**Kick-off: rail camera dolly robot**

Small broadcast and teaching studios want moving shots without an operator beside the camera. We will build them a battery-powered robot that carries one camera along floor rails, raises and lowers it, and pans and tilts it by radio. We plan 120 a year.

**Camera.** Up to 10 kg, its centre up to 95 mm from the tilt axis, up to 200 mm wide, with a flat base reaching up to 100 mm from its screw. Threads are 3/8-16 or 1/4-20 UNC.

**Motion**
- Travel: at least 3.2 m, at 1 m/s.
- Height: at least 450 mm of movement at 100 mm/s, with the tilt axis no higher than 1.15 m at its lowest.
- Pan: ±150° at 45°/s.
- Tilt: ±50° at 45°/s.
- Free play in pan and tilt: no more than 0.2° in all, or the picture jumps when a move reverses.

**Track.** We supply straight track with each robot. It must fit a floor run of 5.2 m. No item carried in may be longer than 1.8 m. Customers also own curved track that the dolly must run on: two round 45 mm rails, 400 mm between centres, bent to a 3 m centreline radius.

**Mass.** Robot and straight track together: no more than 110 kg.

**Power.** No trailing cable. Two hours of shooting between charges.

**Safety**
- A stop control on the robot and one with the operator. A lost radio link must also stop it.
- On a stop or a flat battery the camera must neither sink nor drop.
- Running into the end of the track at full speed must do no damage.

**Environment.** Indoors, dry, on level studio floors. Crews set up and strike the track often.

Processes and suppliers are open.

## Design

## What the brief means in newtons

- **Tilt:** 10 kg × 9.81 × 0.095 m = 9.3 N·m, held as well as moved.
- **Travel:** I estimate 48 kg for the robot, so 58 kg with a camera. For driving, stopping and buffers I use 62 kg. At 1 m/s that is ½ × 62 × 1² = 31 J.
- **Lift:** I allow 25 kg of camera, head and column, or 245 N.
- **Track:** three 1.5 m sections. Two would leave about 2.05 m of travel; four would not fit the floor run.

## Choosing the layout

| Question | Chosen | Alternative | Why it loses |
|---|---|---|---|
| Rail | 45 × 3 steel tube | Solid 45 bar | 12.5 kg/m × 9 m = 112 kg, over the whole mass limit |
| Running gear | Four bogies, each with four wheels canted 45° | One grooved wheel per corner | A groove scrubs, because its radius varies across the contact |
| Height | Three-tube telescopic column | Two tubes | At 450 mm stroke and a 1.15 m lowest axis, the guides end up less than 80 mm apart at full lift, against 106 mm here |
| Height | Same | Carriage on a fixed mast | The mast stands in the way of the panning head |
| Tilt support | Yoke with two arms | One arm | 98 N hung 165 mm out from bearings 26 mm apart puts about 620 N on one and 720 N on the other; any slack there tips the horizon |
| Pan and tilt drive | Gear motor plus 118:18 spur stage | Gear motor direct | 1.6 N·m against 9.3, and 20 arcmin (0.33°) of play |

The three tubes bring the tilt axis down to 1030 mm and give 500 mm of stroke. At full lift the guides are still about 141 mm apart in the lower stage and 106 mm in the upper.

## Following a curve without binding

Posts stand 544 mm apart along the track. On the inner rail of the curve, each bogie must turn asin(272/2800) = 5.6°; I allow 6°. The distance between the rails at the posts grows by 1.7 mm, so the two right-hand bogies also float 3 mm either way. Each stands under a greased acetal foot, 47.7 mm across, in a slot. The left bogies turn on ball bearings and steer the dolly.

## Getting 45 N onto smooth tube

Each wheel presses on the rail with about 50 N. At a friction of 0.7, one driven tyre grips 35 N and would slip. A second belt therefore drives the next wheel, and two tyres grip 70 N.

| Axis | Needed | Available |
|---|---|---|
| Travel | 45 N, for 0.7 m/s² before rolling drag | 1.7 N·m × 2 / 0.0425 m = 80 N before losses |
| Lift | 245 N | 0.38 × 10 × 2π / 0.020 m = 1190 N before friction; 400 N at one third efficiency |
| Pan | About 1.3 N·m to start an estimated 0.4 kg·m² in 0.25 s | 1.6 × 118/18 = 10.5 N·m |
| Tilt | 9.3 N·m | 10.5 N·m before mesh loss |

On tilt, the tooth force is 9.3 / 0.059 / cos 20° = 168 N, acting 10.5 mm from the motor's face. Its shaft bearings take 280 N at 10 mm, so this motor stands close behind its teeth.

## A column that does not rock

A worm gearbox turns a two-stage lead screw that raises the top 20 mm per turn. Extruded tubes vary, so clearance must be adjustable. Three acetal glides per stage are jacked by set screws into grooves in the tube outside them. At each mouth, six set screws close a slit acetal bush on the moving tube. The camera's 9.3 N·m over 106 mm loads the upper guides with 88 N. The screws' steep lead may run back, so the lift motor has a power-off brake.

## Head

Two 5 mm plates across 50 mm blocks form the yoke. The hollow pan spindle runs in two preloaded 6805 bearings, 69 mm apart: 9.3 / 0.069 = 135 N each. Motors slide 0.3 mm either way to set the mesh. Pins in the gears stop pan at ±171° and tilt at ±61°. Tilt has a power-off brake of 3 × 6.56 = 19.7 N·m; weight does not turn pan, so it has none.

## Stopping before the end, and at it

Distance sensors switch 1.42 m before the buffers. With only 38 N of grip, 62 kg needs 31 / 38 = 0.82 m, plus 0.1 m of delay. If that fails, a 60 J shock absorber takes the 31 J over 50 mm, about 620 N on average. A brace carries the stop's load to a second tie 250 mm further in.

## Making 120 a year

| Pieces | Material | Process and what it asks |
|---|---|---|
| Rails | Mild steel S235 | Sawn tube; holes drilled in a gauge jig |
| Ties, rail feet, end stops, drive plate | Mild steel S235 | Laser-cut plate; flat outlines |
| Deck, yoke plates, bogie plates | Aluminium 6061-T6 | Laser-cut; deck and yoke finished on the mill |
| V blocks, column tubes, head case halves | Aluminium 6063-T6 | Extruded; constant section, then cut and drilled |
| Hubs, pan housing, collars, caps | Aluminium 6061-T6 | Turned; bearing seats from each end |
| Brackets, hub blocks, cradle, corner arms | Aluminium 6061-T6 | Milled in few clampings |
| Boxes, lift housing, battery strap | Aluminium 5052-H32 | Laser-cut and bent; one thickness per piece |
| Tyres, 1,920 a year | TPU | Moulded on the hub, tread turned true |
| Head gears; pinions | Aluminium 7075-T6; steel C45 | Hobbed |
| Spindle and tilt stubs; posts | Steel C45; stainless 303 | Turned |
| Glides, bushes, float feet | Acetal | Turned |
| Motor covers, belt guard | PA12 | Printed from powder; hollow shapes without tooling |

Bought: motors, drivers, worm gearbox, lead screws, belts, bearings, battery, radio, sensors, shock absorbers, levelling feet and connectors.

## Leads that move

Power and data climb to the head in a coiled lead outside the column; video has its own lead with a free loop on the deck. The travel motor's lead loops under the deck so its bogie can swivel. Plugs in each row have different pin counts, so none enters another's socket. The button on the battery case opens two relays in series; so does the radio's fail-safe contact, on the operator's stop or a lost link. The drives lose power, the brakes close, and the travel driver shorts its motor's windings.

## Building and servicing

Track sections come first, then the bogies, with both belts of the driven one tensioned. Gearbox, housing and column go onto the deck, followed by the control box, corner arms and bogies. The head is built up last and each mesh set at its tightest place. A side hatch reaches the control board, and four thumb screws and one plug free the battery case.

## Check against the brief

- **Travel 3.2 m:** met, 3.55 m. **1 m/s:** met; the motor's rated speed gives 1.3 m/s.
- **Lift 450 mm, lowest axis 1.15 m:** met, 500 mm and 1.03 m. **100 mm/s:** just reached at the motor's rated 3000 rpm; to be tested with a nearly empty battery; if it is slower there, the worm needs a lower ratio.
- **Pan ±150°:** met, ±171°. **Pan and tilt 45°/s:** met, 55°/s at rated motor speed.
- **Tilt ±50°:** met. The axis turns ±61°. At 50° a base reaching 100 mm, 43 mm under the axis, dips to 100 sin 50° + 43 cos 50° = 104 mm. So the pan cap is a flat disc 3.5 mm thick, whose top lies 106.5 mm down; a domed one 13 mm high would stop that base near 47°. The longest base meets the flat cap near 55° and shorter ones go further; the controller's limit is set to the camera.
- **10 kg at 95 mm:** to be tested; 10.5 N·m against 9.3 leaves about a tenth for mesh loss, the cradle's own weight and acceleration. If that is too little, the tilt needs a stronger motor.
- **Camera 200 mm wide:** met, 238 mm clear. **Threads:** met, with two captive screws 24 mm apart along the cradle's bar. One is 3/8-16; the other is 3/8-16 where the clamp keeps it and 1/4-20 at its tip, and the plate is slid 24 mm along the bar to centre a camera on it. The plate's slots alone would put a 1/4-20 screw at least 41 mm in front of or behind the middle.
- **Play 0.2°:** motor 3 arcmin plus teeth 3.5 arcmin gives 0.11°, which leaves 0.09° for gear run-out and the column's glides; to be tested.
- **Floor run 5.2 m:** met, 4.68 m over the shock absorbers. **Longest item 1.8 m:** met, 1.63 m.
- **Curved track:** the bogies follow it by geometry, as worked above; to be tested. The distance sensors look straight ahead, so round a bend they may miss the end stop and leave the stopping to the shock absorber. That stays open, as the absorber is too short with the camera raised: before release the robot needs an end marker that it can sense on a bend, or a lower speed there.
- **110 kg:** estimated 48 + 45 = 93 kg, or 99 kg if the robot comes out at 54 kg, when the sums for 62 kg must be redone for 64; to be weighed.
- **Frequent set-up and strike:** two turnbuckles join the three track sections, but the model has no handles yet for lifting the robot's 48 kg or so; they must be added, and the number of carriers settled.
- **No trailing cable:** met; battery and radio ride on the deck. **Two hours:** 25.9 V × 20 Ah = 518 Wh allows 259 W on average; to be tested.
- **Stop controls and lost link:** met on the robot, by the two relays; the operator's button belongs to the radio's other end, which is not drawn here: that handset must be chosen, and the delay from lost link to stop measured. **No dropping:** met, the tilt brake holds 19.7 N·m against 9.3. **No sinking:** to be tested; the lift brake must hold at most 245 × 0.020 / 2π / 10 = 0.08 N·m.
- **End impact:** missed with the camera raised, and not shown with it lowered. The absorber takes 31 J of its 60 J, but 620 N stops 62 kg at 10 m/s². With 25 kg at about 1.4 m and 33 kg at about 0.2 m, the centre of gravity lies near 0.72 m, 506 mm above the absorber. The front wheels stand 327 mm ahead of the middle, and a camera panned forward brings the weight 10 × 95 / 58 = 16 mm nearer to them, so above 9.81 × 311 / 506 = 6.0 m/s² the rear bogies lift. Even a perfectly steady force then needs 1 / (2 × 6.0) = 0.083 m of stroke, and a real absorber needs more, most of all at the end that the battery faces, as its weight lies nearer to those wheels. The model doesn't have that longer absorber yet: before release it must be chosen from its force curve and the weighed robot's centre of gravity, then tested. 0.35 m of spare travel leaves room for it, but its longer body must keep the carried end section under 1.8 m.

Trade-offs, not all settled: the dolly only rests on its rails, so it lifts on and off quickly. But the column stands 25 mm off the middle and a panned camera hangs up to 95 mm further out, so the weight may lie (25 × 25 + 10 × 95) / 58 = 27 mm to one side. Then 58 × 9.81 × 173 / 1530, about 64 N sideways at the raised camera, lifts two bogies. So the deck has an arm at each corner, with a foot screwed down to 3 mm above the floor, 400 mm from the middle. The robot leans 3 / 200, or 0.9°, before a foot stands, which moves its centre of gravity 11 mm further out. To tip it over then takes 58 × 9.81 × 362 / 1530 = 135 N, against 114 N for the fifth of its weight that floor-standing equipment is usually tested with. But the moving path is 830 mm wide, the floor must be clear that far, and the feet must be set again on a track of another height. Whether studios can keep toes and leads out of that path is still to be asked of the buyer; if not, the arms need bumpers that stop the robot. The cradle's height is fixed, so the tilt motor and brake carry whatever unbalance the camera has.

design.py (build123d, millimetres) builds the pieces and their assembly, and ends with product, the parts list, where each made piece names the folder of its shop programs. Its other words: bodies: what moves as one, the first standing still; joins: how the copies of a body hold; joints: a tree, each at 0 in the pose drawn; stops: copies that meet at the end of a range; couples: gears, screws, belts and cables; cables: drawn only; order: each copy with the way it comes from, and how far; show: about six seconds of the product at work; carries: the load of its use; yearly: how many are made in a year; spec: the ratings, loads, sizes and flows of such a product; drives: what moves each axis; tools: tool points with their payload. Part 1 of 5:

FILE: design.py
"""Rail camera dolly robot: track, dolly, three-section lifting column and pan-tilt head."""

import math
from functools import cache

from build123d import *


GAUGE, SECTION, SECTIONS, TRACK_START = 400, 1500, 3, -1200
RAIL_D, RAIL_WALL, RAIL_Z = 45, 3, 34.5
TIE_L, TIE_H, TIE_T, TIE_INSET, FOOT_L = 470, 18, 20, 50, 64
JOINER_HELD, JOINER_OUT = 30, 35
RIVET_NUT_HOLE, RIVET_NUT_L, RIVET_NUT_RELIEF = 9, 11.2, 10.5  # M6 blind rivet nut, its length as set
STOP_T, STOP_BASE, STOP_TOP, STOP_H, STOP_SCREWS = 8, 130, 50, 236, 90
BRACE_T, BRACE_TOP, BRACE_KNEE, BRACE_TOE, BRACE_SPAN, BRACE_SCREWS = 12, (24, 160), (130, 60), (26, 20), 250, (40, 145)
BUFFER_D, BUFFER_BODY, BUFFER_PROUD, BUFFER_STROKE, BUFFER_ROD, BUFFER_CAP = 20, 140, 10, 50, 6, (18, 14)  # shock absorber M20 x 1.5
BUFFER_L = BUFFER_PROUD + BUFFER_STROKE + BUFFER_CAP[1]

# Deck
DECK_W, DECK_L, DECK_T, DECK_Z = 500, 720, 12, 220
UNDER_DECK = DECK_Z - DECK_T
WHEELBASE, SPARE_HOLE_D, SPARE_HOLE_Y = 544, 9, 55
SOCKET_X, SOCKET_PITCH, SOCKET_Y, SOCKET_PANEL = -66, 55, -145, 2.5
SOCKET_HOLE, SOCKET_RECESS, ACCESS_D = 20.3, 26, 24
SENSOR_BLOCK, SENSOR_Y, SENSOR_SCREWS, SENSOR_DROP, SENSOR_D, SENSOR_BACK = (30, 36, 42), 334, 22, 27, 18, 50
CORNER_X, CORNER_Y, CORNER_START, CORNER_LIMB, CORNER_T, CORNER_DROP, CORNER_SCREWS = 400, 345, 150, 25, 15, 174, (165, 235)
CORNER_TOE, CORNER_ROOM = 15, 20  # the toe's height, and a spanner's room between the foot's axis and the upright
CORNER_FOOT, CORNER_GAP = ((30, 10), (8, 60)), 3  # pad and M8 stud; the pad's height above the floor

# Bogies, measured from the rail's axis
WHEEL_D, WHEEL_W, TYRE_CROWN, TYRE_ROUND, WHEEL_PITCH, CANT = 85, 32, 1, 6, 110, 45
TYRE_SQUEEZE, TYRE_LIP = 0.4, 1.5
WHEEL_R = (WHEEL_D + RAIL_D) / 2 - TYRE_SQUEEZE
HUB_D, HUB_W, HUB_RIB_D, HUB_RIB_W, HUB_DISH_D, HUB_DISH = 70, 30, 73, 10, 48, 3
BEARING_GAP, HUB_BORE, AXLE_FACE, AXLE_COLLAR, AXLE_BORE = 10, 19, 36, 3, 8.2
BODY_W, BODY_L, BODY_BOTTOM, BODY_TOP = 60, 140, 57, 95.5
PLATE_W, PLATE_L, PLATE_T, PLATE_SCREWS = 90, 150, 8, 90
POST_D, POST_STEM, POST_FOOT = 30, 12, BODY_TOP + PLATE_T + 2
SWIVEL_SEAT, SWIVEL_BORE, SWIVEL, FLOAT, POST_HOLE, POST_HOLE_DROP = 16, 25, 6, 3, 6, 34
FLOAT_SEAT_W, FLOAT_SEAT, FLOAT_PLAY, FLOAT_NECK = 48, 15.5, 0.3, 18

# Travel drive, on the far left bogie
BELT_PITCH, BELT_W, BELT_TEETH, BELT_CENTRES, BELT_SLANT, BELT_Z = 5, 9, 56, 79, 11, -22.5
BELT_LAND, BELT_BACK, GROOVE_W, GROOVE_DEPTH = 0.57, 1.2, 3.25, 2.16  # HTD 5M
WHEEL_PULLEY_TEETH, MOTOR_PULLEY_TEETH, PULLEY_FACE, PULLEY_PCD, PULLEY_BORE = 32, 16, 11, 34, 20
LINK_TEETH, LINK_TURN, LINK_SLEEVE, LINK_GUARD_T, PULLEY_FLANGE_D, PULLEY_FLANGE_T = 76, 45, 25, 3, 55, 1.5  # a second belt drives the next wheel too, for grip
DRIVE_PLATE_T, DRIVE_PLATE_SCREW, TENSION, KEY_SLOT, AXLE_STUD = 5, 35, 3, 4, (16, 90)
TENSIONER_TRAVEL, TENSIONER_SPACER, TENSIONER_ROOM = 7, 9, 19
GUARD_R, GUARD_WALL, GUARD_Z, GUARD_STEP, GUARD_POSTS, GUARD_CHANNEL = (31, 18.5), 2, (-28.5, -17.5, -5), 45, ((50, -8), (94, 15)), 14
SERVO_D, SERVO_GEAR_D, SERVO_GEAR_L, SERVO_L, SERVO_PCD, SERVO_PILOT, SERVO_RATIO = 57, 52, 40, 122, 43, 28, 5

# Control box under the deck
BOX_W, BOX_L, BOX_H, BOX_Y, BOX_FLANGE = 350, 260, 136, -35, 18
SHEET, SHEET_R = 1.5, 1.5
CONTROL_BOARD, CONTROL_BOARD_AT, BOARD_T, BOARD_HOLE, BOARD_INSET, MIDDLE_POST_X, STANDOFF = (200, 100), (-62, -10), 1.6, 3.2, 5, -14, 8
TRAVEL_DRIVER, TRAVEL_DRIVER_AT, DRIVER_EAR = (76, 110, 33), (110, 20), 10
BOX_GLAND_Z, BOX_GLAND_X = 95, (-50, 24)
HATCH, HATCH_WINDOW, HATCH_SCREWS = (222, 112), (180, 92), (204, 84)  # in the left wall
CONTROL_PORTS = {"head": (-76, -38), "radio": (-52, -38), "battery": (2, -36), "lift": (76, -36), "travel power": (76, 36), "travel bus": (-26, 38), "front sensor": (-50, 38), "rear sensor": (-74, 38)}

# Battery case
CASE_W, CASE_L, CASE_H, CASE_Y, LID_LIP, LID_PLAY = 364, 228, 115, 227, 16, 0.4
LID_SCREW_DROP, LID_SCREW_X, LID_SCREW_Y = 9, 142, 66
CASE_FOOT, CASE_FOOT_T, CASE_FOOT_L, CASE_KNOB_X, CASE_KNOB_Y, CASE_FOOT_SCREW_Y = 20, 2, 220, 194, 87, 40
HANDLE_W, HANDLE_L, HANDLE_REACH, GRIP_D, GRIP_L = 150, 46, 58, 16, 88
BATTERY, BATTERY_X, STRAP_W, STRAP_FOOT = (260, 150, 75), 30, 40, 22
PANEL_Z, CASE_GLAND_X = 62, -140

# Radio unit
RADIO, RADIO_AT, RADIO_TURN, RADIO_EAR = (112, 64, 38), (4, -244), 8, 11
ANTENNA_D, ANTENNA_L, ANTENNA_LEAN = 11, 104, 33

# Lift housing
COLUMN_X = -25
HOUSING_X0, HOUSING_X1, HOUSING_W, HOUSING_H, HOUSING_FLANGE, HOUSING_T, HOUSING_R = -100, 162, 160, 115, 26, 3, 4
END_T, END_FOOT, END_SCREWS, END_PLAY, HOUSING_GLAND = 2, 22, 90, 0.6, (45, 92)
CLAMP_D, CLAMP_H, CLAMP_LUG, CLAMP_LUG_W, CLAMP_SLIT, CLAMP_PCD = 122, 47, 78, 28, 3, 113.5
CLAMP_BORE, CLAMP_SINK, CLAMP_ANGLES = 105.4, 3, (110, 180, 250)  # it passes an extrusion 0.3 over size and shuts on one 0.3 under
LIFT_DRIVER, LIFT_DRIVER_AT = (70, 48, 24), (82, -45)

# Lift gear, a size 030 worm gearbox, measured from the screw's axis on the deck
GEAR_CASE_X, GEAR_CASE_Y, GEAR_CASE_H, GEAR_CASE_PILOT, GEAR_CASE_PCD, INPUT_FACE = (-40, 40), (-38, 57), 63, (55, 3), 65, 46
WORM_RATIO, WORM_CENTRES, WORM_D, WORM_L, WORM_WHEEL_D, WORM_WHEEL_FACE = 10, 30, 15, 73, 44, 14
OUTPUT_D, OUTPUT_BORE, OUTPUT_SINK, LIFT_KEY, LIFT_KEY_SEAT = 25, 14, 1, (5, 25), 3  # DIN 6885 key
WORM_Z = GEAR_CASE_H / 2
LID_T, LID_SPIGOT, LID_SINK, LID_BORE, LIFT_SENSOR_R = 11, 10, 10, 27, 41
LIFT_MOTOR_D, LIFT_MOTOR_L, LIFT_MOTOR_FLANGE, LIFT_MOTOR_HOLES, LIFT_MOTOR_PILOT, LIFT_SHAFT = 59, 135, 60, 50, 30, (24, 18)

# Column
OUTER_D, OUTER_BORE, OUTER_TOP = 105, 96, 719
MIDDLE_D, MIDDLE_BORE, MIDDLE_TOP = 90, 82, 820
TOP_D, TOP_BORE, TOP_TOP, TOP_RIB_PCD, TOP_RIB_D = 78, 72, 935, 64, 9
STAGE_STROKE, STAGE_OUT = 250, 85  # each of the two stages: all its travel, and how far it stands out
COLLAR_WALL, COLLAR_SKIRT, COLLAR_CAP, COLLAR_HOLE = 3, 8, 3, 4.1
BUSH_FLANGE, BUSH_L, BUSH_SLIT, BUSH_ROOM, BUSH_PLAY, BUSH_SCREW_L, TUBE_PLAY = 2, 12, 4, 0.8, 0.04, 8, 0.6  # the tubes' outsides stay as extruded, within 0.3
KEY_W, KEY_H, PLUG_PLAY, PLUG_H, PLUG_SPIGOT, TOP_SPIGOT = 8, 2, 1, 25, 20, 5
GLIDE_D, GLIDE_PRESS, GLIDE_L, GLIDE_TIP, GLIDE_ROOM, GLIDE_SCREW_L, GLIDE_KEY_HOLE = 18, 0.05, 12, 1.5, 1, 16, 5
SCREW_D, SCREW_HEAD, SCREW_COLLAR, HOLLOW_D, HOLLOW_BORE, SCREW_LEAD, NUT_FLANGE = 16, 18, (20, 6), 28, 18.5, 10, 6  # Tr28 x 10 P5 has a root of 22.5, so a wall of 2
LOWER_NUT, UPPER_NUT = (52, 72, 62, 45, 4), (36, 52, 44, 30, 3)  # body, flange, bolt circle, length, screws
OUTER_FOOT = DECK_Z + GEAR_CASE_H + LID_T
MIDDLE_PLUG_Z = OUTER_FOOT + LID_SPIGOT + STAGE_OUT + NUT_FLANGE
TOP_PLUG_Z = MIDDLE_PLUG_Z + LOWER_NUT[3] + STAGE_OUT + NUT_FLANGE
FLANGE_D, FLANGE_T, FLANGE_PCD, FLANGE_FLAT, FLANGE_PILOT = 118, 7, 104, 44, 50

# Pan unit
PAN_ANGLE, PAN_RANGE, TILT_RANGE = 40, 171, 61
PAN_Z = TOP_TOP + FLANGE_T
PAN_FOOT_T, PAN_STEP_D, PAN_STEP_H, PAN_NECK_D, PAN_H = 5, 86, 33, 64, 96
PAN_NUT_ROOM, SPINDLE_D, SPINDLE_BORE, SPINDLE_SHOULDER_D, SPINDLE_SPACER_T = 20, 25, 14, 28.5, 3
PAN_GEAR_Z, PAN_CAP_D, PAN_CAP_T, DOME_D, DOME_H = 1047, 70, 3.5, 40, 4  # the cap is flat, so that the longest camera base clears it at 50 degrees

# Head drives, measured from the gear's back face; of two values the first is the pan's and the second the tilt's
MODULE, GEAR_TEETH, PINION_TEETH, BACKLASH, GEAR_T = 1, 118, 18, 0.03, 5
GEAR_CENTRES = MODULE * (GEAR_TEETH + PINION_TEETH) / 2
MESH_SHIFT = 0.3  # each motor slides so far either way, to set its mesh
GEAR_FLANGE_D, GEAR_PCD, HOME_R, HOME_ANGLE = 58, 44, 44, -23
LIMIT_R, LIMIT_PIN, LIMIT_HOLE, LIMIT_OUT, LIMIT_FINGER, LIMIT_GAP = 32, (4, 8), 3.98, 3.5, 6, 9  # a pin in the gear meets the bracket's finger 9 degrees off its middle
LIMIT_ANGLES = ((-PAN_ANGLE,), (-TILT_RANGE - LIMIT_GAP, TILT_RANGE + LIMIT_GAP))
PINION_FACE, PINION_HUB_D, PINION_HUB_L, PINION_Z, PINION_SCREW_Z = 7, 15, 15, -16, 7
BRACKET_X, BRACKET_FOOT, BRACKET_FOOT_W, BRACKET_FOOT_Z, BRACKET_T, BRACKET_SCREWS = 30, 6, 20, (-38.5, -4), 4, (-16, -33)
MOTOR_FACES, MOTOR_LENGTHS = (-25, -8), (90, 108)  # the tilt motor bears the camera, so it stands close behind its teeth, and has a brake
MOTOR_D, MOTOR_GEAR_L, MOTOR_CAN_D, MOTOR_PCD, MOTOR_BOSS, MOTOR_SHAFT = 36, 40, 32, 28, (22, 2.5), (8, 30)
COVER_X, COVER_W, COVER_END, COVER_WALL, COVER_INSET, NOSE, NOSE_Y = (45, 98), 46, -119, 2, 5.5, (9, 15, 19), 15.5

# Yoke and cradle
TILT_Z, YOKE_W, YOKE_LIMB, YOKE_BOTTOM, YOKE_TOP, YOKE_BEND = 1200, 390, 35, 1055, 1248, 30
YOKE_GAP, YOKE_T, YOKE_SPACER_X, YOKE_SPACER_D, CENTRE_BLOCK_W, CENTRE_SCREW_X = 50, 5, 101, 16, 70, 27
TILT_GEAR_X, ARM_SCREW, HUB_BLOCK_DROP = 153, (-65, -26), 78
ARM_IN = TILT_GEAR_X - (YOKE_W / 2 - YOKE_LIMB)
ARM_OUT = ARM_IN - YOKE_LIMB
STUB_D, STUB_FLANGE_T, TILT_BORE, TILT_LIP, HUB_CAP_ROOM = 15, 6, 24, 2, (25, 10)
HUB_CAP_D, HUB_CAP_H, HUB_CAP_PCD, SIDE_BLOCK, SIDE_BLOCK_DROP, SIDE_SCREWS = 60, 14, 44, (40, 26, 25), 53, 20
DISC_D, DISC_T, HANGER_T, HANGER_DROP = 68, 9, 15, 46
BAR_W, BAR_T, BAR_END_T, BAR_END_L, BAR_SCREWS, BAR_SLOT = 44, 10, 16, 21, 24, 90
BAR_L = 2 * (TILT_GEAR_X - GEAR_T)
BAR_TOP = TILT_Z - HANGER_DROP
CAMERA_PLATE, CAMERA_PLATE_OVER, CAMERA_CLAMP, CLAMP_SCREWS = (76, 130), 3, (66, 72, 6), (48, 58)
CAMERA_THREAD, CAMERA_REACH, CAMERA_WAIST = 9.525, 5.5, 8  # 3/8-16 UNC, ISO 1222
SMALL_SCREW_X, SMALL_THREAD, SMALL_WAIST = 24, 6.35, 12  # the second camera screw, 1/4-20 UNC at its tip

# Head case
HEAD_CASE, HEAD_CASE_WALL, HEAD_CASE_PORT, HEAD_END_T = (45, 80, 158), 2, (17.5, 35), 2
HEAD_SOCKETS = [(11, -22), (-11, -22), (11, 0), (-11, 0), (11, 22)]  # supply, video, pan, camera, tilt
HEAD_BOARD, HEAD_BOARD_Z = (120, 60), 12
HEAD_PORTS = {"supply": (-40, -16), "video": (-14, -22), "pan": (-40, 0), "camera": (-14, -8), "tilt": (-40, 16)}

# Standard parts
PITCH = {3: 0.5, 4: 0.7, 5: 0.8, 6: 1, 8: 1.25, 10: 1.5}
CLEAR = {3: 3.4, 4: 4.5, 5: 5.5, 6: 6.6, 8: 9, 10: 11}
CAP_HEAD = {3: (5.5, 2.5), 4: (7, 3), 5: (8.5, 4), 6: (10, 5), 8: (13, 6)}  # head, key
SMALL_KEY = {3: 2, 4: 2.5, 5: 3, 6: 4, 8: 5, 10: 6}
BUTTON_HEAD = {3: 5.7, 4: 7.6, 5: 9.5, 6: 10.5, 8: 14}
SUNK_HEAD = 2.24
NYLON_NUTS = {4: (7, 3.2, 5), 5: (8, 4.7, 6.2), 6: (10, 5.2, 7), 8: (13, 6.8, 9.2)}  # ISO 10511: flats, thread, height
BEARINGS = {608: (8, 22, 7, 12.5), 625: (5, 16, 5, 8.5), 6001: (12, 28, 8, 17.1), 6805: (25, 37, 7, 28.8), 6902: (15, 28, 7, 19.2)}  # bore, outside, width, inner ring
SEAT_PRESS, JOURNAL_PRESS = 0.01, 0.008  # interference of outer and inner bearing rings
CLINCH_HOLE, STANDOFF_D, MAGNET_HOLE = 5.4, 4.2, 6.1
CONNECTORS = {20: (13, 24, 17, 23.5, 46), 12: (9.5, 15, 9.6, 15, 35)}  # thread: its length, flange, bore, plug's ring, plug's length
CONTACTS = {  # each lead has its own, so that no plug enters another's socket: thread, number of pins, their diameter, their circle
    "Head": (20, 5, 1.5, 10), "Radio": (20, 7, 1.5, 11), "Battery": (20, 4, 2.5, 9), "Lift": (20, 6, 2, 10),
    "Supply": (12, 5, 1, 5), "Video": (12, 2, 1.2, 4), "Pan": (12, 7, 0.8, 5), "Camera": (12, 3, 1.2, 4.5), "Tilt": (12, 8, 0.8, 5.5),
}
DECK_LEADS, HEAD_LEADS = ([name for name, (thread, *_) in CONTACTS.items() if thread == size] for size in (20, 12))

ON = (Align.CENTER, Align.CENTER, Align.MIN)
UNDER = (Align.CENTER, Align.CENTER, Align.MAX)
FLIP = Rot(180, 0, 0)


# ---------------------------------------------------------------- places and patterns


def up(z):
    return Pos(0, 0, z)


def facing(origin, normal, x_dir=None):
    return Plane(origin=origin, z_dir=normal, x_dir=x_dir).location


def polar(r, angle):
    return r * math.cos(math.radians(angle)), r * math.sin(math.radians(angle))


def circle_of(count, pcd, z, start=0):
    return [Pos(*polar(pcd / 2, start + 360 * k / count), z) for k in range(count)]


def grid(dx, dy, z):
    return [Pos(i * dx / 2, j * dy / 2, z) for i in ((-1, 1) if dx else (0,)) for j in ((-1, 1) if dy else (0,))]


def radial(d, z, start=60, count=3):
    return [facing((*polar(d / 2, a), z), (*polar(1, a), 0)) for a in range(start, start + 360, 360 // count)]


def chain(*levels):
    """Every place of the last level, in every place of those before it."""
    places = [Location()]
    for level in levels:
        places = [a * b for a in places for b in (level if isinstance(level, list) else [level])]
    return places


COLUMN = Pos(COLUMN_X, 0, 0)
HEAD = COLUMN * Rot(0, 0, PAN_ANGLE)
BOGIES = [Pos(i * GAUGE / 2, j * WHEELBASE / 2, RAIL_Z) for i in (-1, 1) for j in (1, -1)]  # the first is driven; the last two float
AXLES = [facing((i * polar(WHEEL_R, CANT)[1], j * WHEEL_PITCH / 2, polar(WHEEL_R, CANT)[0]), (i * polar(1, CANT)[0], 0, -polar(1, CANT)[1]), (0, -1, 0)) for i in (-1, 1) for j in (-1, 1)]
WHEELS = chain(BOGIES, AXLES)
BELT_DRIVE = WHEELS[0] * Rot(0, 0, -BELT_SLANT)
DRIVE_HUBS = chain(WHEELS[:2], Rot(0, 0, -BELT_SLANT))
LINK_PULLEYS = chain(WHEELS[:2], Rot(0, 0, LINK_TURN) * FLIP)
SERVO = BELT_DRIVE * Pos(BELT_CENTRES, 0, -AXLE_FACE)
DRIVE_PLATE_FIX = Pos(*polar(DRIVE_PLATE_SCREW, 180 + BELT_SLANT), 0)
SECTION_STARTS = [Pos(0, TRACK_START + k * SECTION, 0) for k in range(SECTIONS)]
RAIL_FIXINGS = (TIE_INSET, SECTION / 2, SECTION - TIE_INSET)
TRACK_END = TRACK_START + SECTIONS * SECTION
END_STOPS = [facing((0, TRACK_START + TIE_INSET - TIE_T / 2, 0), (0, -1, 0), (1, 0, 0)), facing((0, TRACK_END - TIE_INSET + TIE_T / 2, 0), (0, 1, 0), (-1, 0, 0))]
BUFFER_Z = DECK_Z - DECK_T / 2
STOP_HOLES = [Pos(i * STOP_SCREWS / 2, TIE_H / 2, STOP_T) for i in (-1, 1)]
BRACE_HOLES = [Pos(0, z, STOP_T) for z in BRACE_SCREWS]
BRACE_TOE_HOLE = facing((BRACE_SPAN + TIE_T / 2, TIE_H + BRACE_TOE[1], BRACE_T / 2), (0, 1, 0))
SERVO_HOLES = circle_of(4, SERVO_PCD, 0)
TENSIONER_Y = WHEEL_PULLEY_TEETH * BELT_PITCH / math.tau + BELT_BACK + BEARINGS[625][1] / 2

BOX = Pos(0, BOX_Y, UNDER_DECK - BOX_H)
BOX_SCREWS = grid(BOX_W - 90, BOX_L + BOX_FLANGE + 2, BOX_H - SHEET)
CONTROL_BOARD_HOLES = grid(CONTROL_BOARD[0] - 2 * BOARD_INSET, CONTROL_BOARD[1] - 2 * BOARD_INSET, 0) + chain(Pos(MIDDLE_POST_X, 0), grid(0, CONTROL_BOARD[1] - 2 * BOARD_INSET, 0))
BOX_STANDOFFS = chain(Pos(*CONTROL_BOARD_AT), CONTROL_BOARD_HOLES)
TRAVEL_DRIVER_HOLES = grid(0, TRAVEL_DRIVER[1] + DRIVER_EAR, 0)
BOX_GLANDS = [facing((x, j * BOX_L / 2, BOX_GLAND_Z), (0, j, 0)) for x, j in ((BOX_GLAND_X[0], 1), (BOX_GLAND_X[1], 1), (BOX_GLAND_X[1], -1))]
BOX_HATCH = facing((-BOX_W / 2, 0, BOX_H / 2), (-1, 0, 0), (0, -1, 0))
HATCH_HOLES = grid(*HATCH_SCREWS, 0)
DECK_SOCKETS = [Pos(SOCKET_X + k * SOCKET_PITCH, SOCKET_Y, DECK_Z - SOCKET_PANEL) for k in range(4)]  # head, radio, battery, lift
SENSOR_BLOCKS = [Rot(0, 0, a) * Pos(0, SENSOR_Y, UNDER_DECK) for a in (180, 0)]
CORNERS = [Rot(0, 0, a) * facing((0, y, UNDER_DECK), (0, -1, 0), (1, 0, 0)) for a in (0, 180) for y in (-CORNER_Y, CORNER_Y)]  # x points outward and y up
CORNER_HOLES = [facing((x, 0, 0), (0, 1, 0)) for x in CORNER_SCREWS]
CORNER_NUTS = [facing((CORNER_X, -CORNER_DROP, 0), (0, -1, 0)), facing((CORNER_X, CORNER_TOE - CORNER_DROP, 0), (0, 1, 0))]  # under and on the toe
CORNER_FOOT_AT = facing((CORNER_X, CORNER_GAP - UNDER_DECK, 0), (0, 1, 0))
RADIO_PLACE = Pos(*RADIO_AT, DECK_Z) * Rot(0, 0, RADIO_TURN)
RADIO_HOLES = grid(RADIO[0] - 24, RADIO[1] + RADIO_EAR, 0)

CASE = Pos(0, CASE_Y, DECK_Z)
LID_SCREWS = [facing((x, j * CASE_L / 2, CASE_H - LID_SCREW_DROP), (0, j, 0)) for j in (-1, 1) for x in (-LID_SCREW_X, 0, LID_SCREW_X)]
LID_SCREWS += [facing((i * CASE_W / 2, y, CASE_H - LID_SCREW_DROP), (i, 0, 0)) for i in (-1, 1) for y in (-LID_SCREW_Y, LID_SCREW_Y)]
CASE_FEET = [Rot(0, 0, a) * Pos(CASE_W / 2, 0, 0) for a in (0, 180)]
CASE_FOOT_SCREWS = [facing((0, j * CASE_FOOT_SCREW_Y, 13), (1, 0, 0)) for j in (-1, 1)]
CASE_KNOBS = chain(Pos(CASE_KNOB_X - CASE_W / 2, 0), grid(0, 2 * CASE_KNOB_Y, CASE_FOOT_T))
STRAP_HOLES = grid(0, BATTERY[1] + STRAP_FOOT + 2 * SHEET, 0)
HANDLE_HOLES = grid(HANDLE_W - 16, HANDLE_L - 16, 0)
CASE_PANEL = [facing((-CASE_W / 2, y, PANEL_Z), (-1, 0, 0)) for y in (-55, -10, 25, 60)]  # stop button, switch, fuse, charge socket
CASE_GLAND = facing((CASE_GLAND_X, -CASE_L / 2, PANEL_Z + 18), (0, -1, 0))

GEAR_CASE = COLUMN * up(DECK_Z)
GEAR_CASE_SCREWS = chain(circle_of(4, GEAR_CASE_PCD, 0, 45), FLIP)
LIFT_MOTOR = facing((INPUT_FACE, WORM_CENTRES, WORM_Z), (-1, 0, 0), (0, -1, 0))
LIFT_KEY_AT = facing((OUTPUT_BORE / 2 - LIFT_KEY_SEAT, 0, WORM_Z + LIFT_KEY[1] / 2), (1, 0, 0), (0, 0, 1))
LIFT_SENSOR = Pos(0, -LIFT_SENSOR_R, 0)
HOUSING_SCREWS = [Pos(x, j * (HOUSING_W + HOUSING_FLANGE + 4) / 2, HOUSING_T) for x in (-70, 60) for j in (-1, 1)]
HOUSING_ENDS = [Pos(HOUSING_X1, 0, DECK_Z), Pos(HOUSING_X0, 0, DECK_Z) * Rot(0, 0, 180)]
END_HOLES = chain(Pos(8 - END_FOOT, 0), grid(0, END_SCREWS, END_T))
END_GLAND = facing((0, *HOUSING_GLAND), (1, 0, 0))
CLAMP_FIXINGS = [Pos(*polar(CLAMP_PCD / 2, a), 0) * FLIP for a in CLAMP_ANGLES]
CLAMP_BOLTS = [facing((CLAMP_LUG - 9, -CLAMP_LUG_W / 2, z), (0, -1, 0)) for z in (12, CLAMP_H - 12)]
LIFT_DRIVER_HOLES = grid(LIFT_DRIVER[0] + DRIVER_EAR, 0, 0)

PAN_DRIVE = COLUMN * up(PAN_GEAR_Z) * Rot(0, 0, 180)
ARMS = [HEAD * Rot(0, 0, a) * facing((-TILT_GEAR_X, 0, TILT_Z), (1, 0, 0), (0, 1, 0)) for a in (0, 180)]  # the first is driven
HEAD_DRIVES = [PAN_DRIVE, ARMS[0]]
GEAR_TURNS = (PAN_ANGLE - 180, 0)
GEARS = [at * Rot(0, 0, a) for at, a in zip(HEAD_DRIVES, GEAR_TURNS)]
PINIONS = [at * Pos(GEAR_CENTRES, 0, 0) * Rot(0, 0, 180 + (180 - a * GEAR_TEETH) / PINION_TEETH) for at, a in zip(HEAD_DRIVES, GEAR_TURNS)]
BRACKET_HOLES = [facing((BRACKET_X, 0, z), (1, 0, 0)) for z in BRACKET_SCREWS]
PINION_SEATS = [PINIONS[0] * up(PINION_Z), PINIONS[1] * up(GEAR_T - PINION_Z) * FLIP]  # on the tilt the hub points away from the motor
MOTOR_SEATS = [at * up(face) for at, face in zip(HEAD_DRIVES, MOTOR_FACES)]
MOTOR_HOLES, MOTOR_HOLE_D = circle_of(4, MOTOR_PCD, 0, 45), 3 + 2 * MESH_SHIFT
COVER_HOLES = [Pos(x, j * (COVER_W / 2 - COVER_INSET), 0) for x, j in ((COVER_X[0] + COVER_INSET, -1), (COVER_X[0] + COVER_INSET, 1), (COVER_X[1] - COVER_INSET, -1))]
HOME = Pos(*polar(HOME_R, HOME_ANGLE), 0)
LIMIT_HOLES = [[Pos(*polar(LIMIT_R, a), 0) for a in angles] for angles in LIMIT_ANGLES]
YOKE_SIDES = [Rot(0, 0, a) * facing((0, -YOKE_GAP / 2, 0), (0, -1, 0), (1, 0, 0)) for a in (0, 180)]
YOKE_MIDDLE = YOKE_BOTTOM + YOKE_LIMB / 2
YOKE_HUB_HOLES = [Pos(i * (TILT_GEAR_X - z), TILT_Z, YOKE_T) for i in (-1, 1) for z in BRACKET_SCREWS]
YOKE_BIG_HOLES = [Pos(i * x, y, YOKE_T) for i in (-1, 1) for x, y in ((TILT_GEAR_X - ARM_SCREW[1], TILT_Z + ARM_SCREW[0]), (YOKE_SPACER_X, YOKE_MIDDLE))]
YOKE_CENTRE_HOLES = [Pos(i * CENTRE_SCREW_X, YOKE_MIDDLE, YOKE_T) for i in (-1, 1)]
CENTRE_BLOCK_H = YOKE_BOTTOM + YOKE_LIMB - PAN_GEAR_Z - GEAR_T
BAR_HOLES = grid(BAR_L - HANGER_T, BAR_SCREWS, 0)
HEAD_CASE_AT = HEAD * Pos(-YOKE_W / 2 - SIDE_BLOCK[2] - HEAD_CASE[0] / 2, 0, TILT_Z - SIDE_BLOCK_DROP)
HEAD_ENDS = [HEAD_CASE_AT * up(HEAD_CASE[2] / 2), HEAD_CASE_AT * up(-HEAD_CASE[2] / 2) * FLIP]
HEAD_SOCKET_HOLES = [Pos(x, -y, 0) for x, y in HEAD_SOCKETS]
HEAD_BOARD_AT = facing((HEAD_CASE[0] / 2 - STANDOFF, 0, HEAD_BOARD_Z), (-1, 0, 0), (0, 0, 1))
HEAD_BOARD_HOLES = grid(HEAD_BOARD[0] - 2 * BOARD_INSET, HEAD_BOARD[1] - 2 * BOARD_INSET, 0)


# ---------------------------------------------------------------- sketches and holes


def half_section(*points):
    with BuildSketch(Plane.XZ) as half:
        Polygon(*points, align=None)
    return half.sketch


def stepped(start, outside, bore=(), edge=0.5):
    """Half section of a turned piece. Rows are (diameter, up to z), from z = start; every outer corner is chamfered."""
    def run(rows):
        feet = [start, *(z for _, z in rows)]
        return [p for (d, z), foot in zip(rows, feet) for p in (Vector(d / 2, foot), Vector(d / 2, z))]

    corners = run(outside) + run(bore or [(0, outside[-1][1])])[::-1]
    points = []
    for a, b, c in zip(corners[-1:] + corners, corners, corners[1:] + corners[:1]):
        size = min(edge, 0.3 * (b - a).length, 0.3 * (c - b).length)
        broken = size > 0.15 and b.X > 0 and (b - a).cross(c - b).Z > 0
        points += [b + (a - b).normalized() * size, b + (c - b).normalized() * size] if broken else [b]
    return half_section(*[(p.X, p.Y) for p in points])


def folded(plane, points, t, r):
    """Section of a sheet with square bends; points run along its middle."""
    line = [Vector(*p) for p in points]
    ways = [(b - a).normalized() for a, b in zip(line, line[1:])]
    normals = [Vector(-w.Y, w.X) * t / 2 for w in ways]
    shifts = [normals[0], *(a + b for a, b in zip(normals, normals[1:])), normals[-1]]
    with BuildSketch(plane) as strip:
        Polygon(*[p - s for p, s in zip(line, shifts)], *[p + s for p, s in zip(line, shifts)][::-1], align=None)
        for p, s, a, b in zip(line[1:], shifts[1:], ways, ways[1:]):
            inward = s if a.cross(b).Z > 0 else -s
            fillet(strip.vertices().sort_by_distance(p + inward)[0], r)
            fillet(strip.vertices().sort_by_distance(p - inward)[0], r + t)
    return strip.sketch


def involute(module, teeth, backlash):
    """Outline of a 20 degree involute gear, with a tooth on +x."""
    pitch_r, pressure = module * teeth / 2, math.radians(20)
    base, root, tip = pitch_r * math.cos(pressure), pitch_r - 1.25 * module, pitch_r + module

    def half_tooth(r):
        roll = math.acos(min(base / r, 1))
        return math.degrees(math.pi / 2 / teeth - backlash / 2 / pitch_r + math.tan(pressure) - pressure - math.tan(roll) + roll)

    flank = (max(base, root), pitch_r, tip)
    foot, land = half_tooth(root), half_tooth(tip)
    tooth = [Edge.make_three_point_arc(*[polar(r, side * half_tooth(r)) for r in flank]) for side in (-1, 1)]
    tooth += [Edge.make_line(polar(root, side * foot), polar(base, side * foot)) for side in (-1, 1) if base > root]
    tooth += [Edge.make_line(polar(tip, -land), polar(tip, land)), Edge.make_line(polar(root, foot), polar(root, 360 / teeth - foot))]
    rim = Face(Wire([edge.rotate(Axis.Z, 360 * k / teeth) for k in range(teeth) for edge in tooth]))
    return rim if rim.normal_at().Z > 0 else -rim


def keyed(bore):
    """A tube's bore with its three guide grooves"""
    r, half = bore / 2, KEY_W / 2
    with BuildSketch() as outline:
        Circle(r)
        with PolarLocations(r, 3):
            Polygon((KEY_H, half), (-KEY_H, half + 2 * KEY_H), (-KEY_H, -half - 2 * KEY_H), (KEY_H, -half), align=None)
        fillet([v for v in outline.vertices() if math.hypot(v.X, v.Y) < r + 0.01], 1)
    return outline.sketch


class Bore(BasePartObject):
    """A round cut from z = 0 downward: rows of (diameter, depth)."""

    def __init__(self, *rows):
        points = [(0, 0, -rows[0][1]), *[(d / 2, 0, -depth) for d, depth in rows if d], (0, 0, -rows[-1][1])]
        super().__init__(Solid.revolve(Face(Wire.make_polygon(points)), 360, Axis.Z), mode=Mode.SUBTRACT)


def drill_point(d, depth):
    return (d, depth), (0, depth + d / 2 / math.tan(math.radians(59)))


def plain_hole(d, depth):
    Bore((d, 0), (d, depth))


def tapped_hole(d, depth):
    core = round(d - PITCH[d], 1)
    Bore((d, 0), (d, depth), (core, depth), *drill_point(core, depth + 3 * PITCH[d]))


def sunk_hole(d, depth):
    Bore((SUNK_HEAD * d, 0), (CLEAR[d], (SUNK_HEAD * d - CLEAR[d]) / 2), (CLEAR[d], depth))


def cap_hole(d, sink, depth):
    Bore((CAP_HEAD[d][0] + 1, 0), (CAP_HEAD[d][0] + 1, sink), (CLEAR[d], sink), (CLEAR[d], depth))


def seat(d, depth):
    """A bearing seat or a pilot's bore, with its lead-in."""
    Bore((d + 1, 0), (d, 0.5), (d, depth))


def bearing_seat(number):
    _, outside, width, _ = BEARINGS[number]
    return outside - SEAT_PRESS, width


def tray_walls(w, l, h, flange=0):
    """The floor on z = 0 and four walls of a folded box, outside sizes; the long walls cover the corners."""
    bend, mid = SHEET + SHEET_R, SHEET / 2
    y, x = l / 2 - mid, w / 2 - mid
    rim = [(l / 2 + flange, h - mid), (y, h - mid)] if flange else [(y, h)]
    extrude(folded(Plane.YZ, [*[(-u, v) for u, v in rim], (-y, mid), (y, mid), *rim[::-1]], SHEET, SHEET_R), w / 2 - bend, both=True)
    extrude(folded(Plane.XZ, [(-x, h), (-x, mid), (x, mid), (x, h)], SHEET, SHEET_R), l / 2 - bend, both=True)
    with Locations(*grid(0, 2 * y, bend + SHEET)):
        Box(w, SHEET, h - (bend + SHEET) * (2 if flange else 1), align=ON)
    with Locations(*grid(2 * x, 0, bend + SHEET)):
        Box(SHEET, l - 2 * SHEET - 0.8, h - bend - SHEET, align=ON)


# ---------------------------------------------------------------- track


@cache
def make_rail():
    with BuildPart() as rail:
        with BuildSketch(Plane.XZ):
            Circle(RAIL_D / 2)
            Circle(RAIL_D / 2 - RAIL_WALL, mode=Mode.SUBTRACT)
        extrude(amount=-SECTION)
        with Locations(*[Pos(0, y, -RAIL_D / 2) * FLIP for y in RAIL_FIXINGS]):
            plain_hole(RIVET_NUT_HOLE, 2 * RAIL_WALL)
    return rail.part


def saddles(length, rails):
    """A bar on edge with a saddle and a countersunk screw for each rail."""
    with BuildSketch() as side:
        Rectangle(length, TIE_H, align=(Align.CENTER, Align.MIN))
        fillet(side.vertices().group_by(Axis.Y)[-1], 4)
        with Locations(*[(x, RAIL_Z) for x in rails]):
            Circle(RAIL_D / 2, mode=Mode.SUBTRACT)
    extrude(side.sketch, TIE_T)
    with Locations(*[facing((x, 0, TIE_T / 2), (0, -1, 0)) for x in rails]):
        sunk_hole(6, TIE_H)
    with Locations(*[facing((x, TIE_H, TIE_T / 2), (0, 1, 0)) for x in rails]):
        Bore((RIVET_NUT_RELIEF, 0), *drill_point(RIVET_NUT_RELIEF, TIE_H - RAIL_Z + RAIL_D / 2 + 1.5))  # clears the rivet nut's head


@cache
def make_tie():
    with BuildPart() as tie:
        saddles(TIE_L, (-GAUGE / 2, GAUGE / 2))
        with Locations(facing((0, TIE_H, TIE_T / 2), (0, 1, 0))):
            plain_hole(6, TIE_H)  # tapped M6, for a turnbuckle or a brace
        with Locations(*chain(STOP_HOLES, up(TIE_T - STOP_T))):
            plain_hole(6, TIE_T)  # tapped M6, for an end stop
    return tie.part


@cache
def make_rail_foot():
    with BuildPart() as foot:
        saddles(FOOT_L, (0,))
    return foot.part


@cache
def make_joiner():
    """Bonded into one rail; its cone finds the next"""
    r = RAIL_D / 2 - RAIL_WALL - 0.15
    with BuildPart() as joiner:
        revolve(half_section((0, -JOINER_HELD), (r - 1, -JOINER_HELD), (r, 1 - JOINER_HELD), (r, JOINER_OUT / 2), (r - 4, JOINER_OUT), (0, JOINER_OUT)), Axis.Z)
    return joiner.part


@cache
def make_end_stop():
    with BuildPart() as stop:
        with BuildSketch() as outline:
            Polygon((STOP_BASE / 2, 0), (STOP_BASE / 2, 2 * TIE_H), (STOP_TOP / 2, STOP_H), (-STOP_TOP / 2, STOP_H), (-STOP_BASE / 2, 2 * TIE_H), (-STOP_BASE / 2, 0), align=None)
            fillet(outline.vertices(), 8)
        extrude(amount=STOP_T)
        with Locations(*STOP_HOLES, *BRACE_HOLES):
            plain_hole(CLEAR[6], STOP_T)
        with Locations((0, BUFFER_Z, STOP_T)):
            plain_hole(BUFFER_D + 0.5, STOP_T)
    return stop.part


@cache
def make_stop_brace():
    """Stands on the end tie and holds the stop upright; a blow pulls its toe, and a second tie with it, up against the rails"""
    middle, half, toe = BRACE_SPAN + TIE_T / 2, BRACE_TOE[0] / 2, TIE_H + BRACE_TOE[1]
    with BuildPart() as brace:
        with BuildSketch() as outline:
            Polygon((0, TIE_H), (middle + half, TIE_H), (middle + half, toe), (middle - half, toe), BRACE_KNEE, BRACE_TOP, (0, BRACE_TOP[1]), align=None)
            fillet(outline.vertices(), 3)
        extrude(amount=BRACE_T)
        with Locations(*[facing((0, z, BRACE_T / 2), (-1, 0, 0)) for z in BRACE_SCREWS]):
            tapped_hole(6, 14)
        with Locations(BRACE_TOE_HOLE):
            plain_hole(CLEAR[6], BRACE_TOE[1])
    return brace.part


# ---------------------------------------------------------------- bogies and travel drive


def v_block():
    """An extruded V block; the four axles stand square on its flanks."""
    apex = AXLE_FACE / math.sin(math.radians(CANT))
    half = [(BODY_BOTTOM - apex, BODY_BOTTOM), (BODY_W / 2, apex + BODY_W / 2), (BODY_W / 2, BODY_TOP)]
    with BuildSketch(Plane.XZ) as section:
        Polygon(*half, *[(-x, z) for x, z in half[::-1]], align=None)
    extrude(section.sketch, BODY_L / 2, both=True)
    with Locations(up(BODY_TOP)):
        plain_hole(SWIVEL_BORE, BODY_TOP - apex)
    with Locations(*grid(0, PLATE_SCREWS, BODY_TOP)):
        tapped_hole(6, 10)
    with Locations(*chain(AXLES, up(-AXLE_FACE))):
        tapped_hole(8, AXLE_STUD[0] + 1)


@cache
def make_bogie_body():
    with BuildPart() as body:
        v_block()
        with Locations(up(BODY_TOP)):
            seat(bearing_seat(6001)[0], SWIVEL_SEAT)
        with Locations(AXLES[0] * Pos(-DRIVE_PLATE_SCREW, 0, -AXLE_FACE)):
            tapped_hole(6, 10)  # for the drive plate
    return body.part


@cache
def make_float_body():
    with BuildPart() as body:
        v_block()
        with BuildSketch(Plane.XY.offset(BODY_TOP)):
            SlotCenterToCenter(2 * FLOAT, FLOAT_SEAT_W)  # lets a right-hand bogie follow the gauge in a curve
        extrude(amount=-FLOAT_SEAT, mode=Mode.SUBTRACT)
        chamfer(body.edges(Select.LAST).group_by(Axis.Z)[-1], 0.5)
    return body.part


@cache
def make_bogie_plate():
    with BuildPart() as plate:
        with BuildSketch():
            RectangleRounded(PLATE_W, PLATE_L, 3)
            Circle(SWIVEL_BORE / 2, mode=Mode.SUBTRACT)
            with GridLocations(0, PLATE_SCREWS, 1, 2):
                Circle(CLEAR[6] / 2, mode=Mode.SUBTRACT)
        extrude(amount=PLATE_T)
    return plate.part


@cache
def make_post():
    foot, top = BODY_TOP - SWIVEL_SEAT + 0.2, UNDER_DECK - RAIL_Z
    with BuildPart() as post:
        revolve(stepped(foot, [(POST_STEM, POST_FOOT), (POST_D, top)]), Axis.Z)
        with Locations(up(top)):
            tapped_hole(10, 21)
        with Locations(up(foot) * FLIP):
            tapped_hole(6, 13)
        with Locations(*radial(POST_D, top - POST_HOLE_DROP, 90, 1)):
            Bore((POST_HOLE, 0), *drill_point(POST_HOLE, POST_D / 2))  # for a tommy bar
    return post.part


@cache
def make_swivel_spacer():
    with BuildPart() as spacer:
        revolve(stepped(BODY_TOP, [(17, POST_FOOT)], [(POST_STEM + 0.2, POST_FOOT)], 0.3), Axis.Z)
    return spacer.part


@cache
def make_float_bush():
    """A wide foot on the post; it turns and slides, greased, on the floor of the float body's slot"""
    with BuildPart() as bush:
        revolve(stepped(BODY_TOP - FLOAT_SEAT, [(FLOAT_SEAT_W - FLOAT_PLAY, BODY_TOP - FLOAT_PLAY), (FLOAT_NECK, POST_FOOT)], [(POST_STEM + 0.1, POST_FOOT)]), Axis.Z)
    return bush.part


def hub_section():
    outside, width = bearing_seat(608)
    half, gap = HUB_W / 2, BEARING_GAP / 2
    return stepped(-half, [(HUB_D, -HUB_RIB_W / 2), (HUB_RIB_D, HUB_RIB_W / 2), (HUB_D, half)], [(HUB_DISH_D, -gap - width), (outside, -gap), (HUB_BORE, gap), (outside, gap + width), (HUB_DISH_D, half)])


@cache
def make_wheel_hub():
    with BuildPart() as hub:
        revolve(hub_section(), Axis.Z)
    return hub.part


@cache
def make_drive_hub():
    with BuildPart() as hub:
        revolve(hub_section(), Axis.Z)
        with Locations(*chain(circle_of(3, PULLEY_PCD, HUB_DISH - HUB_W / 2), FLIP), *circle_of(3, PULLEY_PCD, HUB_W / 2 - HUB_DISH, BELT_SLANT + LINK_TURN)):
            tapped_hole(4, 10.5)
    return hub.part


@cache
def make_tyre():
    """Urethane, moulded over the hub's rib; the tread is turned true to the bearing seats."""
    with BuildPart() as tyre:
        with BuildSketch(Plane.XZ) as section:
            with BuildLine():
                shoulder, half = WHEEL_D / 2 - TYRE_CROWN, WHEEL_W / 2
                Polyline((shoulder, half), (HUB_D / 2 - TYRE_LIP, half), (HUB_D / 2 - TYRE_LIP, -half), (shoulder, -half))
                ThreePointArc((shoulder, -half), (WHEEL_D / 2, 0), (shoulder, half))
            make_face()
            fillet(section.vertices().group_by(Axis.X)[-1], TYRE_ROUND)
        revolve(axis=Axis.Z)
        revolve(hub_section(), Axis.Z, mode=Mode.SUBTRACT)
    return tyre.part


def axle_sleeve(foot):
    revolve(stepped(foot, [(18, HUB_DISH - HUB_W / 2 - 4), (12, HUB_DISH - HUB_W / 2)], [(AXLE_BORE, HUB_DISH - HUB_W / 2)], 0.3), Axis.Z)


@cache
def make_axle_spacer():
    with BuildPart() as spacer:
        axle_sleeve(-AXLE_FACE)
    return spacer.part


@cache
def make_drive_spacer():
    with BuildPart() as spacer:
        axle_sleeve(DRIVE_PLATE_T - AXLE_FACE)
    return spacer.part


@cache
def make_drive_plate():
    """Carries the travel motor on slots that tension the belt"""
    far, half = BELT_CENTRES + SERVO_D / 2 + 5, SERVO_D / 2 + 1
    with BuildPart() as plate:
        with BuildSketch() as outline:
            Polygon((-46, -18), (35, -18), (50, -half), (far, -half), (far, half), (50, half), (35, 16), (-46, 8), align=None)
            fillet(outline.vertices(), 8)
            Circle(8.4 / 2, mode=Mode.SUBTRACT)
            with Locations(DRIVE_PLATE_FIX):
                Circle(CLEAR[6] / 2, mode=Mode.SUBTRACT)
            with Locations((BELT_CENTRES, 0)):
                SlotCenterToCenter(TENSION, SERVO_PILOT + 0.4, mode=Mode.SUBTRACT)
                SlotCenterToCenter(SERVO_PCD + TENSION, CLEAR[4], mode=Mode.SUBTRACT)
                with GridLocations(0, SERVO_PCD, 1, 2):
                    SlotCenterToCenter(TENSION, CLEAR[4], mode=Mode.SUBTRACT)
        extrude(amount=DRIVE_PLATE_T)
        with Locations(*[(*post, DRIVE_PLATE_T) for post in GUARD_POSTS]):
            plain_hole(4, DRIVE_PLATE_T)  # tapped M4
    return plate.part


def round_the_belt(inset):
    """The outline that touches a circle about each pulley."""
    big, small = (r - inset for r in GUARD_R)
    angle = math.degrees(math.acos((big - small) / BELT_CENTRES))
    (x0, y0), (x1, y1) = polar(big, angle), polar(small, angle)
    with BuildSketch() as outline:
        Circle(big)
        Polygon((x0, -y0), (BELT_CENTRES + x1, -y1), (BELT_CENTRES + x1, y1), (x0, y0), align=None)
        with Locations((BELT_CENTRES, 0)):
            Circle(small)
    return outline.sketch


@cache
def make_belt_guard():
    """A wall round the belt, closed by the wheel at one end and by its own roof at the other"""
    foot, ledge, roof = GUARD_Z
    beside = (Align.MAX, Align.CENTER, Align.MIN)
    with BuildPart() as guard:
        extrude(up(foot) * round_the_belt(0), roof - foot)
        extrude(up(foot) * round_the_belt(GUARD_WALL), roof - GUARD_WALL - foot, mode=Mode.SUBTRACT)
        with Locations((GUARD_STEP, 0, ledge)):
            Box(WHEEL_D, WHEEL_D, roof - ledge, align=beside, mode=Mode.SUBTRACT)
        with BuildSketch(Plane.XY.offset(roof)), Locations((BELT_CENTRES - SERVO_PCD / 2, 0)):
            SlotCenterToCenter(TENSION, KEY_SLOT)  # for a key on the motor's inner screw; the other three stand outside the wall, so the belt is tensioned with the wheel on
        extrude(amount=-GUARD_WALL, mode=Mode.SUBTRACT)
        with Locations(*[(*post, roof) for post in GUARD_POSTS]):
            Cylinder(4.5, roof + AXLE_FACE - DRIVE_PLATE_T, align=UNDER)
            plain_hole(CLEAR[4], roof + AXLE_FACE - DRIVE_PLATE_T)
    return guard.part


def pulley_d(teeth):
    return round(teeth * BELT_PITCH / math.pi - 2 * BELT_LAND, 1)


def pulley_grooves(teeth):
    with BuildSketch(Plane.XY.offset(BELT_Z - PULLEY_FACE / 2)) as grooves:
        with PolarLocations(pulley_d(teeth) / 2, teeth):
            SlotOverall(2 * GROOVE_DEPTH, GROOVE_W)
    return grooves.sketch


@cache
def make_wheel_pulley():
    """HTD 5M; its spigot sits in the hub's dish"""
    low, high, floor = BELT_Z - PULLEY_FACE / 2, BELT_Z + PULLEY_FACE / 2, HUB_DISH - HUB_W / 2
    with BuildPart() as pulley:
        revolve(stepped(low, [(pulley_d(WHEEL_PULLEY_TEETH), high), (PULLEY_FLANGE_D, high + PULLEY_FLANGE_T), (HUB_DISH_D - 0.1, floor)], [(PULLEY_BORE, floor)], 0.3), Axis.Z)
        extrude(pulley_grooves(WHEEL_PULLEY_TEETH), PULLEY_FACE, mode=Mode.SUBTRACT)
        with Locations(*chain(circle_of(3, PULLEY_PCD, low), FLIP)):
            plain_hole(CLEAR[4], floor - low)
    return pulley.part


@cache
def make_pulley_flange():
    """Keeps the link belt on its pulley"""
    with BuildPart() as flange:
        with BuildSketch():
            Circle(PULLEY_FLANGE_D / 2)
            Circle(PULLEY_BORE / 2, mode=Mode.SUBTRACT)
            with PolarLocations(PULLEY_PCD / 2, 3):
                Circle(CLEAR[4] / 2, mode=Mode.SUBTRACT)
        extrude(amount=PULLEY_FLANGE_T)
    return flange.part


LINK_GUARD_TOP = HUB_W / 2 - HUB_DISH + LINK_SLEEVE + LINK_GUARD_T


@cache
def make_link_guard():
    """Covers the link belt, ties the ends of its two axles, and carries the roller that tensions it in a slot"""
    rim, width, hollow = -GUARD_Z[1], 2 * GUARD_R[0], 2 * (GUARD_R[0] - GUARD_WALL)
    with BuildPart() as guard:
        with BuildSketch(Plane.XY.offset(rim)) as outline:
            SlotCenterToCenter(WHEEL_PITCH, width)
            with Locations((0, TENSIONER_Y + TENSIONER_ROOM / 2 + GUARD_WALL)):
                Circle(TENSIONER_ROOM, align=(Align.CENTER, Align.MAX))
            fillet([v for v in outline.vertices() if abs(v.X) < TENSIONER_ROOM and abs(v.Y - GUARD_R[0]) < 0.01], 8)
        extrude(amount=LINK_GUARD_TOP - rim)
        with BuildSketch(Plane.XY.offset(rim)):
            SlotCenterToCenter(WHEEL_PITCH, hollow)
            Rectangle(WHEEL_PITCH, hollow - 2 * GUARD_CHANNEL, mode=Mode.SUBTRACT)
            with GridLocations(WHEEL_PITCH, 0, 2, 1):
                Circle(hollow / 2)
            with Locations((0, TENSIONER_Y - TENSIONER_TRAVEL / 2)):
                SlotCenterToCenter(TENSIONER_TRAVEL, TENSIONER_ROOM, rotation=90)
        extrude(amount=LINK_GUARD_TOP - LINK_GUARD_T - rim, mode=Mode.SUBTRACT)
        with BuildSketch(Plane.XY.offset(LINK_GUARD_TOP)), Locations((0, TENSIONER_Y - TENSIONER_TRAVEL / 2)):
            SlotCenterToCenter(TENSIONER_TRAVEL, CLEAR[5], rotation=90)
        extrude(amount=-LINK_GUARD_T, mode=Mode.SUBTRACT)
        with Locations(*grid(WHEEL_PITCH, 0, LINK_GUARD_TOP)):
            plain_hole(8.4, LINK_GUARD_T)
    return guard.part


# ---------------------------------------------------------------- deck and boxes


@cache
def make_deck():
    posts = grid(GAUGE, WHEELBASE, DECK_Z)
    with BuildPart() as deck:
        with BuildSketch(Plane.XY.offset(UNDER_DECK)):
            RectangleRounded(DECK_W, DECK_L, 4)
        extrude(amount=DECK_T)
        with Locations(*posts):
            sunk_hole(10, DECK_T)
        with Locations(*chain(posts, grid(0, 2 * SPARE_HOLE_Y, 0))):
            plain_hole(SPARE_HOLE_D, DECK_T)
        with Locations(*chain(CORNERS, CORNER_HOLES, up(DECK_T))):
            sunk_hole(6, DECK_T)
        with Locations(*chain(SENSOR_BLOCKS, grid(0, SENSOR_SCREWS, DECK_T))):
            sunk_hole(5, DECK_T)
        with Locations(*chain(DECK_SOCKETS, up(SOCKET_PANEL - DECK_T) * FLIP)):
            plain_hole(SOCKET_RECESS, DECK_T - SOCKET_PANEL)
            plain_hole(SOCKET_HOLE, DECK_T)  # M20 panel socket
        with Locations(GEAR_CASE):
            plain_hole(ACCESS_D, DECK_T)  # reaches the lead screw's end
        with Locations(*chain(GEAR_CASE, GEAR_CASE_SCREWS, FLIP)):
            plain_hole(CLEAR[6], DECK_T)
        with Locations(*chain(CASE, CASE_FEET, CASE_KNOBS, up(-CASE_FOOT_T))):
            plain_hole(6, DECK_T)  # tapped M6
        with Locations(*chain(up(DECK_Z - HOUSING_T), HOUSING_SCREWS)):
            plain_hole(5, DECK_T)  # tapped M5
        with Locations(*chain(HOUSING_ENDS, END_HOLES, up(-END_T)), *chain(Pos(*LIFT_DRIVER_AT, DECK_Z), LIFT_DRIVER_HOLES), *chain(RADIO_PLACE, RADIO_HOLES)):
            plain_hole(4, DECK_T)  # tapped M4
        with Locations(*chain(BOX, BOX_SCREWS, up(SHEET) * FLIP)):
            tapped_hole(4, 7.5)
    return deck.part

@cache
def make_sensor_block():
    with BuildPart() as block:
        Box(*SENSOR_BLOCK, align=UNDER)
        fillet(block.edges().filter_by(Axis.Z), 2)
        with Locations(*grid(0, SENSOR_SCREWS, 0)):
            tapped_hole(5, 10)
        with Locations(facing((0, SENSOR_BLOCK[1] / 2, -SENSOR_DROP), (0, 1, 0))):
            plain_hole(SENSOR_D, SENSOR_BLOCK[1])  # tapped M18 x 1
    return block.part


@cache
def make_corner_arm():
    """Holds a foot just above the floor, beside the track, which catches the robot if it is pushed over"""
    outer, end, toe = CORNER_X - CORNER_ROOM, CORNER_X + CORNER_TOE, CORNER_TOE - CORNER_DROP
    inner = outer - CORNER_LIMB
    with BuildPart() as arm:
        with BuildSketch() as outline:
            Polygon((CORNER_START, 0), (CORNER_START, -CORNER_LIMB), (inner, -CORNER_LIMB), (inner, -CORNER_DROP), (end, -CORNER_DROP), (end, toe), (outer, toe), (outer, 0), align=None)
            fillet(outline.vertices(), 5)
        extrude(amount=CORNER_T / 2, both=True)
        with Locations(*CORNER_HOLES):
            tapped_hole(6, 15)
        with Locations(CORNER_NUTS[1]):
            plain_hole(CLEAR[8], CORNER_TOE)  # two nuts set the foot's height
    return arm.part


@cache
def make_control_box():
    with BuildPart() as box:
        tray_walls(BOX_W, BOX_L, BOX_H, BOX_FLANGE)
        with Locations(*chain(BOX_SCREWS, up(SHEET))):
            plain_hole(CLEAR[4], SHEET)
        with Locations(*chain(BOX_STANDOFFS, FLIP)):
            plain_hole(STANDOFF_D, SHEET)
        with Locations(*chain(Pos(*TRAVEL_DRIVER_AT), TRAVEL_DRIVER_HOLES, FLIP)):
            plain_hole(CLEAR[4], SHEET)
        with Locations(*BOX_GLANDS):
            plain_hole(12.2, SHEET)
        with BuildSketch(Plane(BOX_HATCH)):  # a hand goes in here to the board's plugs and fuses
            RectangleRounded(*HATCH_WINDOW, 8)
        extrude(amount=-SHEET, mode=Mode.SUBTRACT)
        with Locations(*chain(BOX_HATCH, HATCH_HOLES)):
            plain_hole(CLINCH_HOLE, SHEET)
    return box.part


@cache
def make_box_hatch():
    """Closes the control box's window, and vents it"""
    with BuildPart() as hatch:
        with BuildSketch():
            RectangleRounded(*HATCH, 4)
            with GridLocations(14, 0, 11, 1):
                SlotOverall(60, 4, rotation=90, mode=Mode.SUBTRACT)
        extrude(amount=SHEET)
        with Locations(*chain(HATCH_HOLES, up(SHEET))):
            plain_hole(CLEAR[4], SHEET)
    return hatch.part


@cache
def make_battery_case():
    with BuildPart() as case:
        tray_walls(CASE_W, CASE_L, CASE_H - SHEET - SHEET_R)
        with Locations(*LID_SCREWS, *chain(CASE_FEET, CASE_FOOT_SCREWS)):
            plain_hole(CLINCH_HOLE, SHEET)
        with Locations(*chain(Pos(BATTERY_X, 0), STRAP_HOLES, FLIP)):
            plain_hole(STANDOFF_D, SHEET)
        for place, d in zip([*CASE_PANEL, CASE_GLAND], (22.3, 12.2, 12.2, 12.2, 16.2)):
            with Locations(place):
                plain_hole(d, SHEET)
    return case.part


@cache
def make_case_lid():
    """Modelled top down."""
    with BuildPart() as lid:
        tray_walls(CASE_W + 2 * (SHEET + LID_PLAY), CASE_L + 2 * (SHEET + LID_PLAY), LID_LIP)
        with Locations(*chain(up(CASE_H) * FLIP, LID_SCREWS, up(SHEET + LID_PLAY)), *chain(HANDLE_HOLES, FLIP)):
            plain_hole(CLEAR[4], SHEET)
    return lid.part
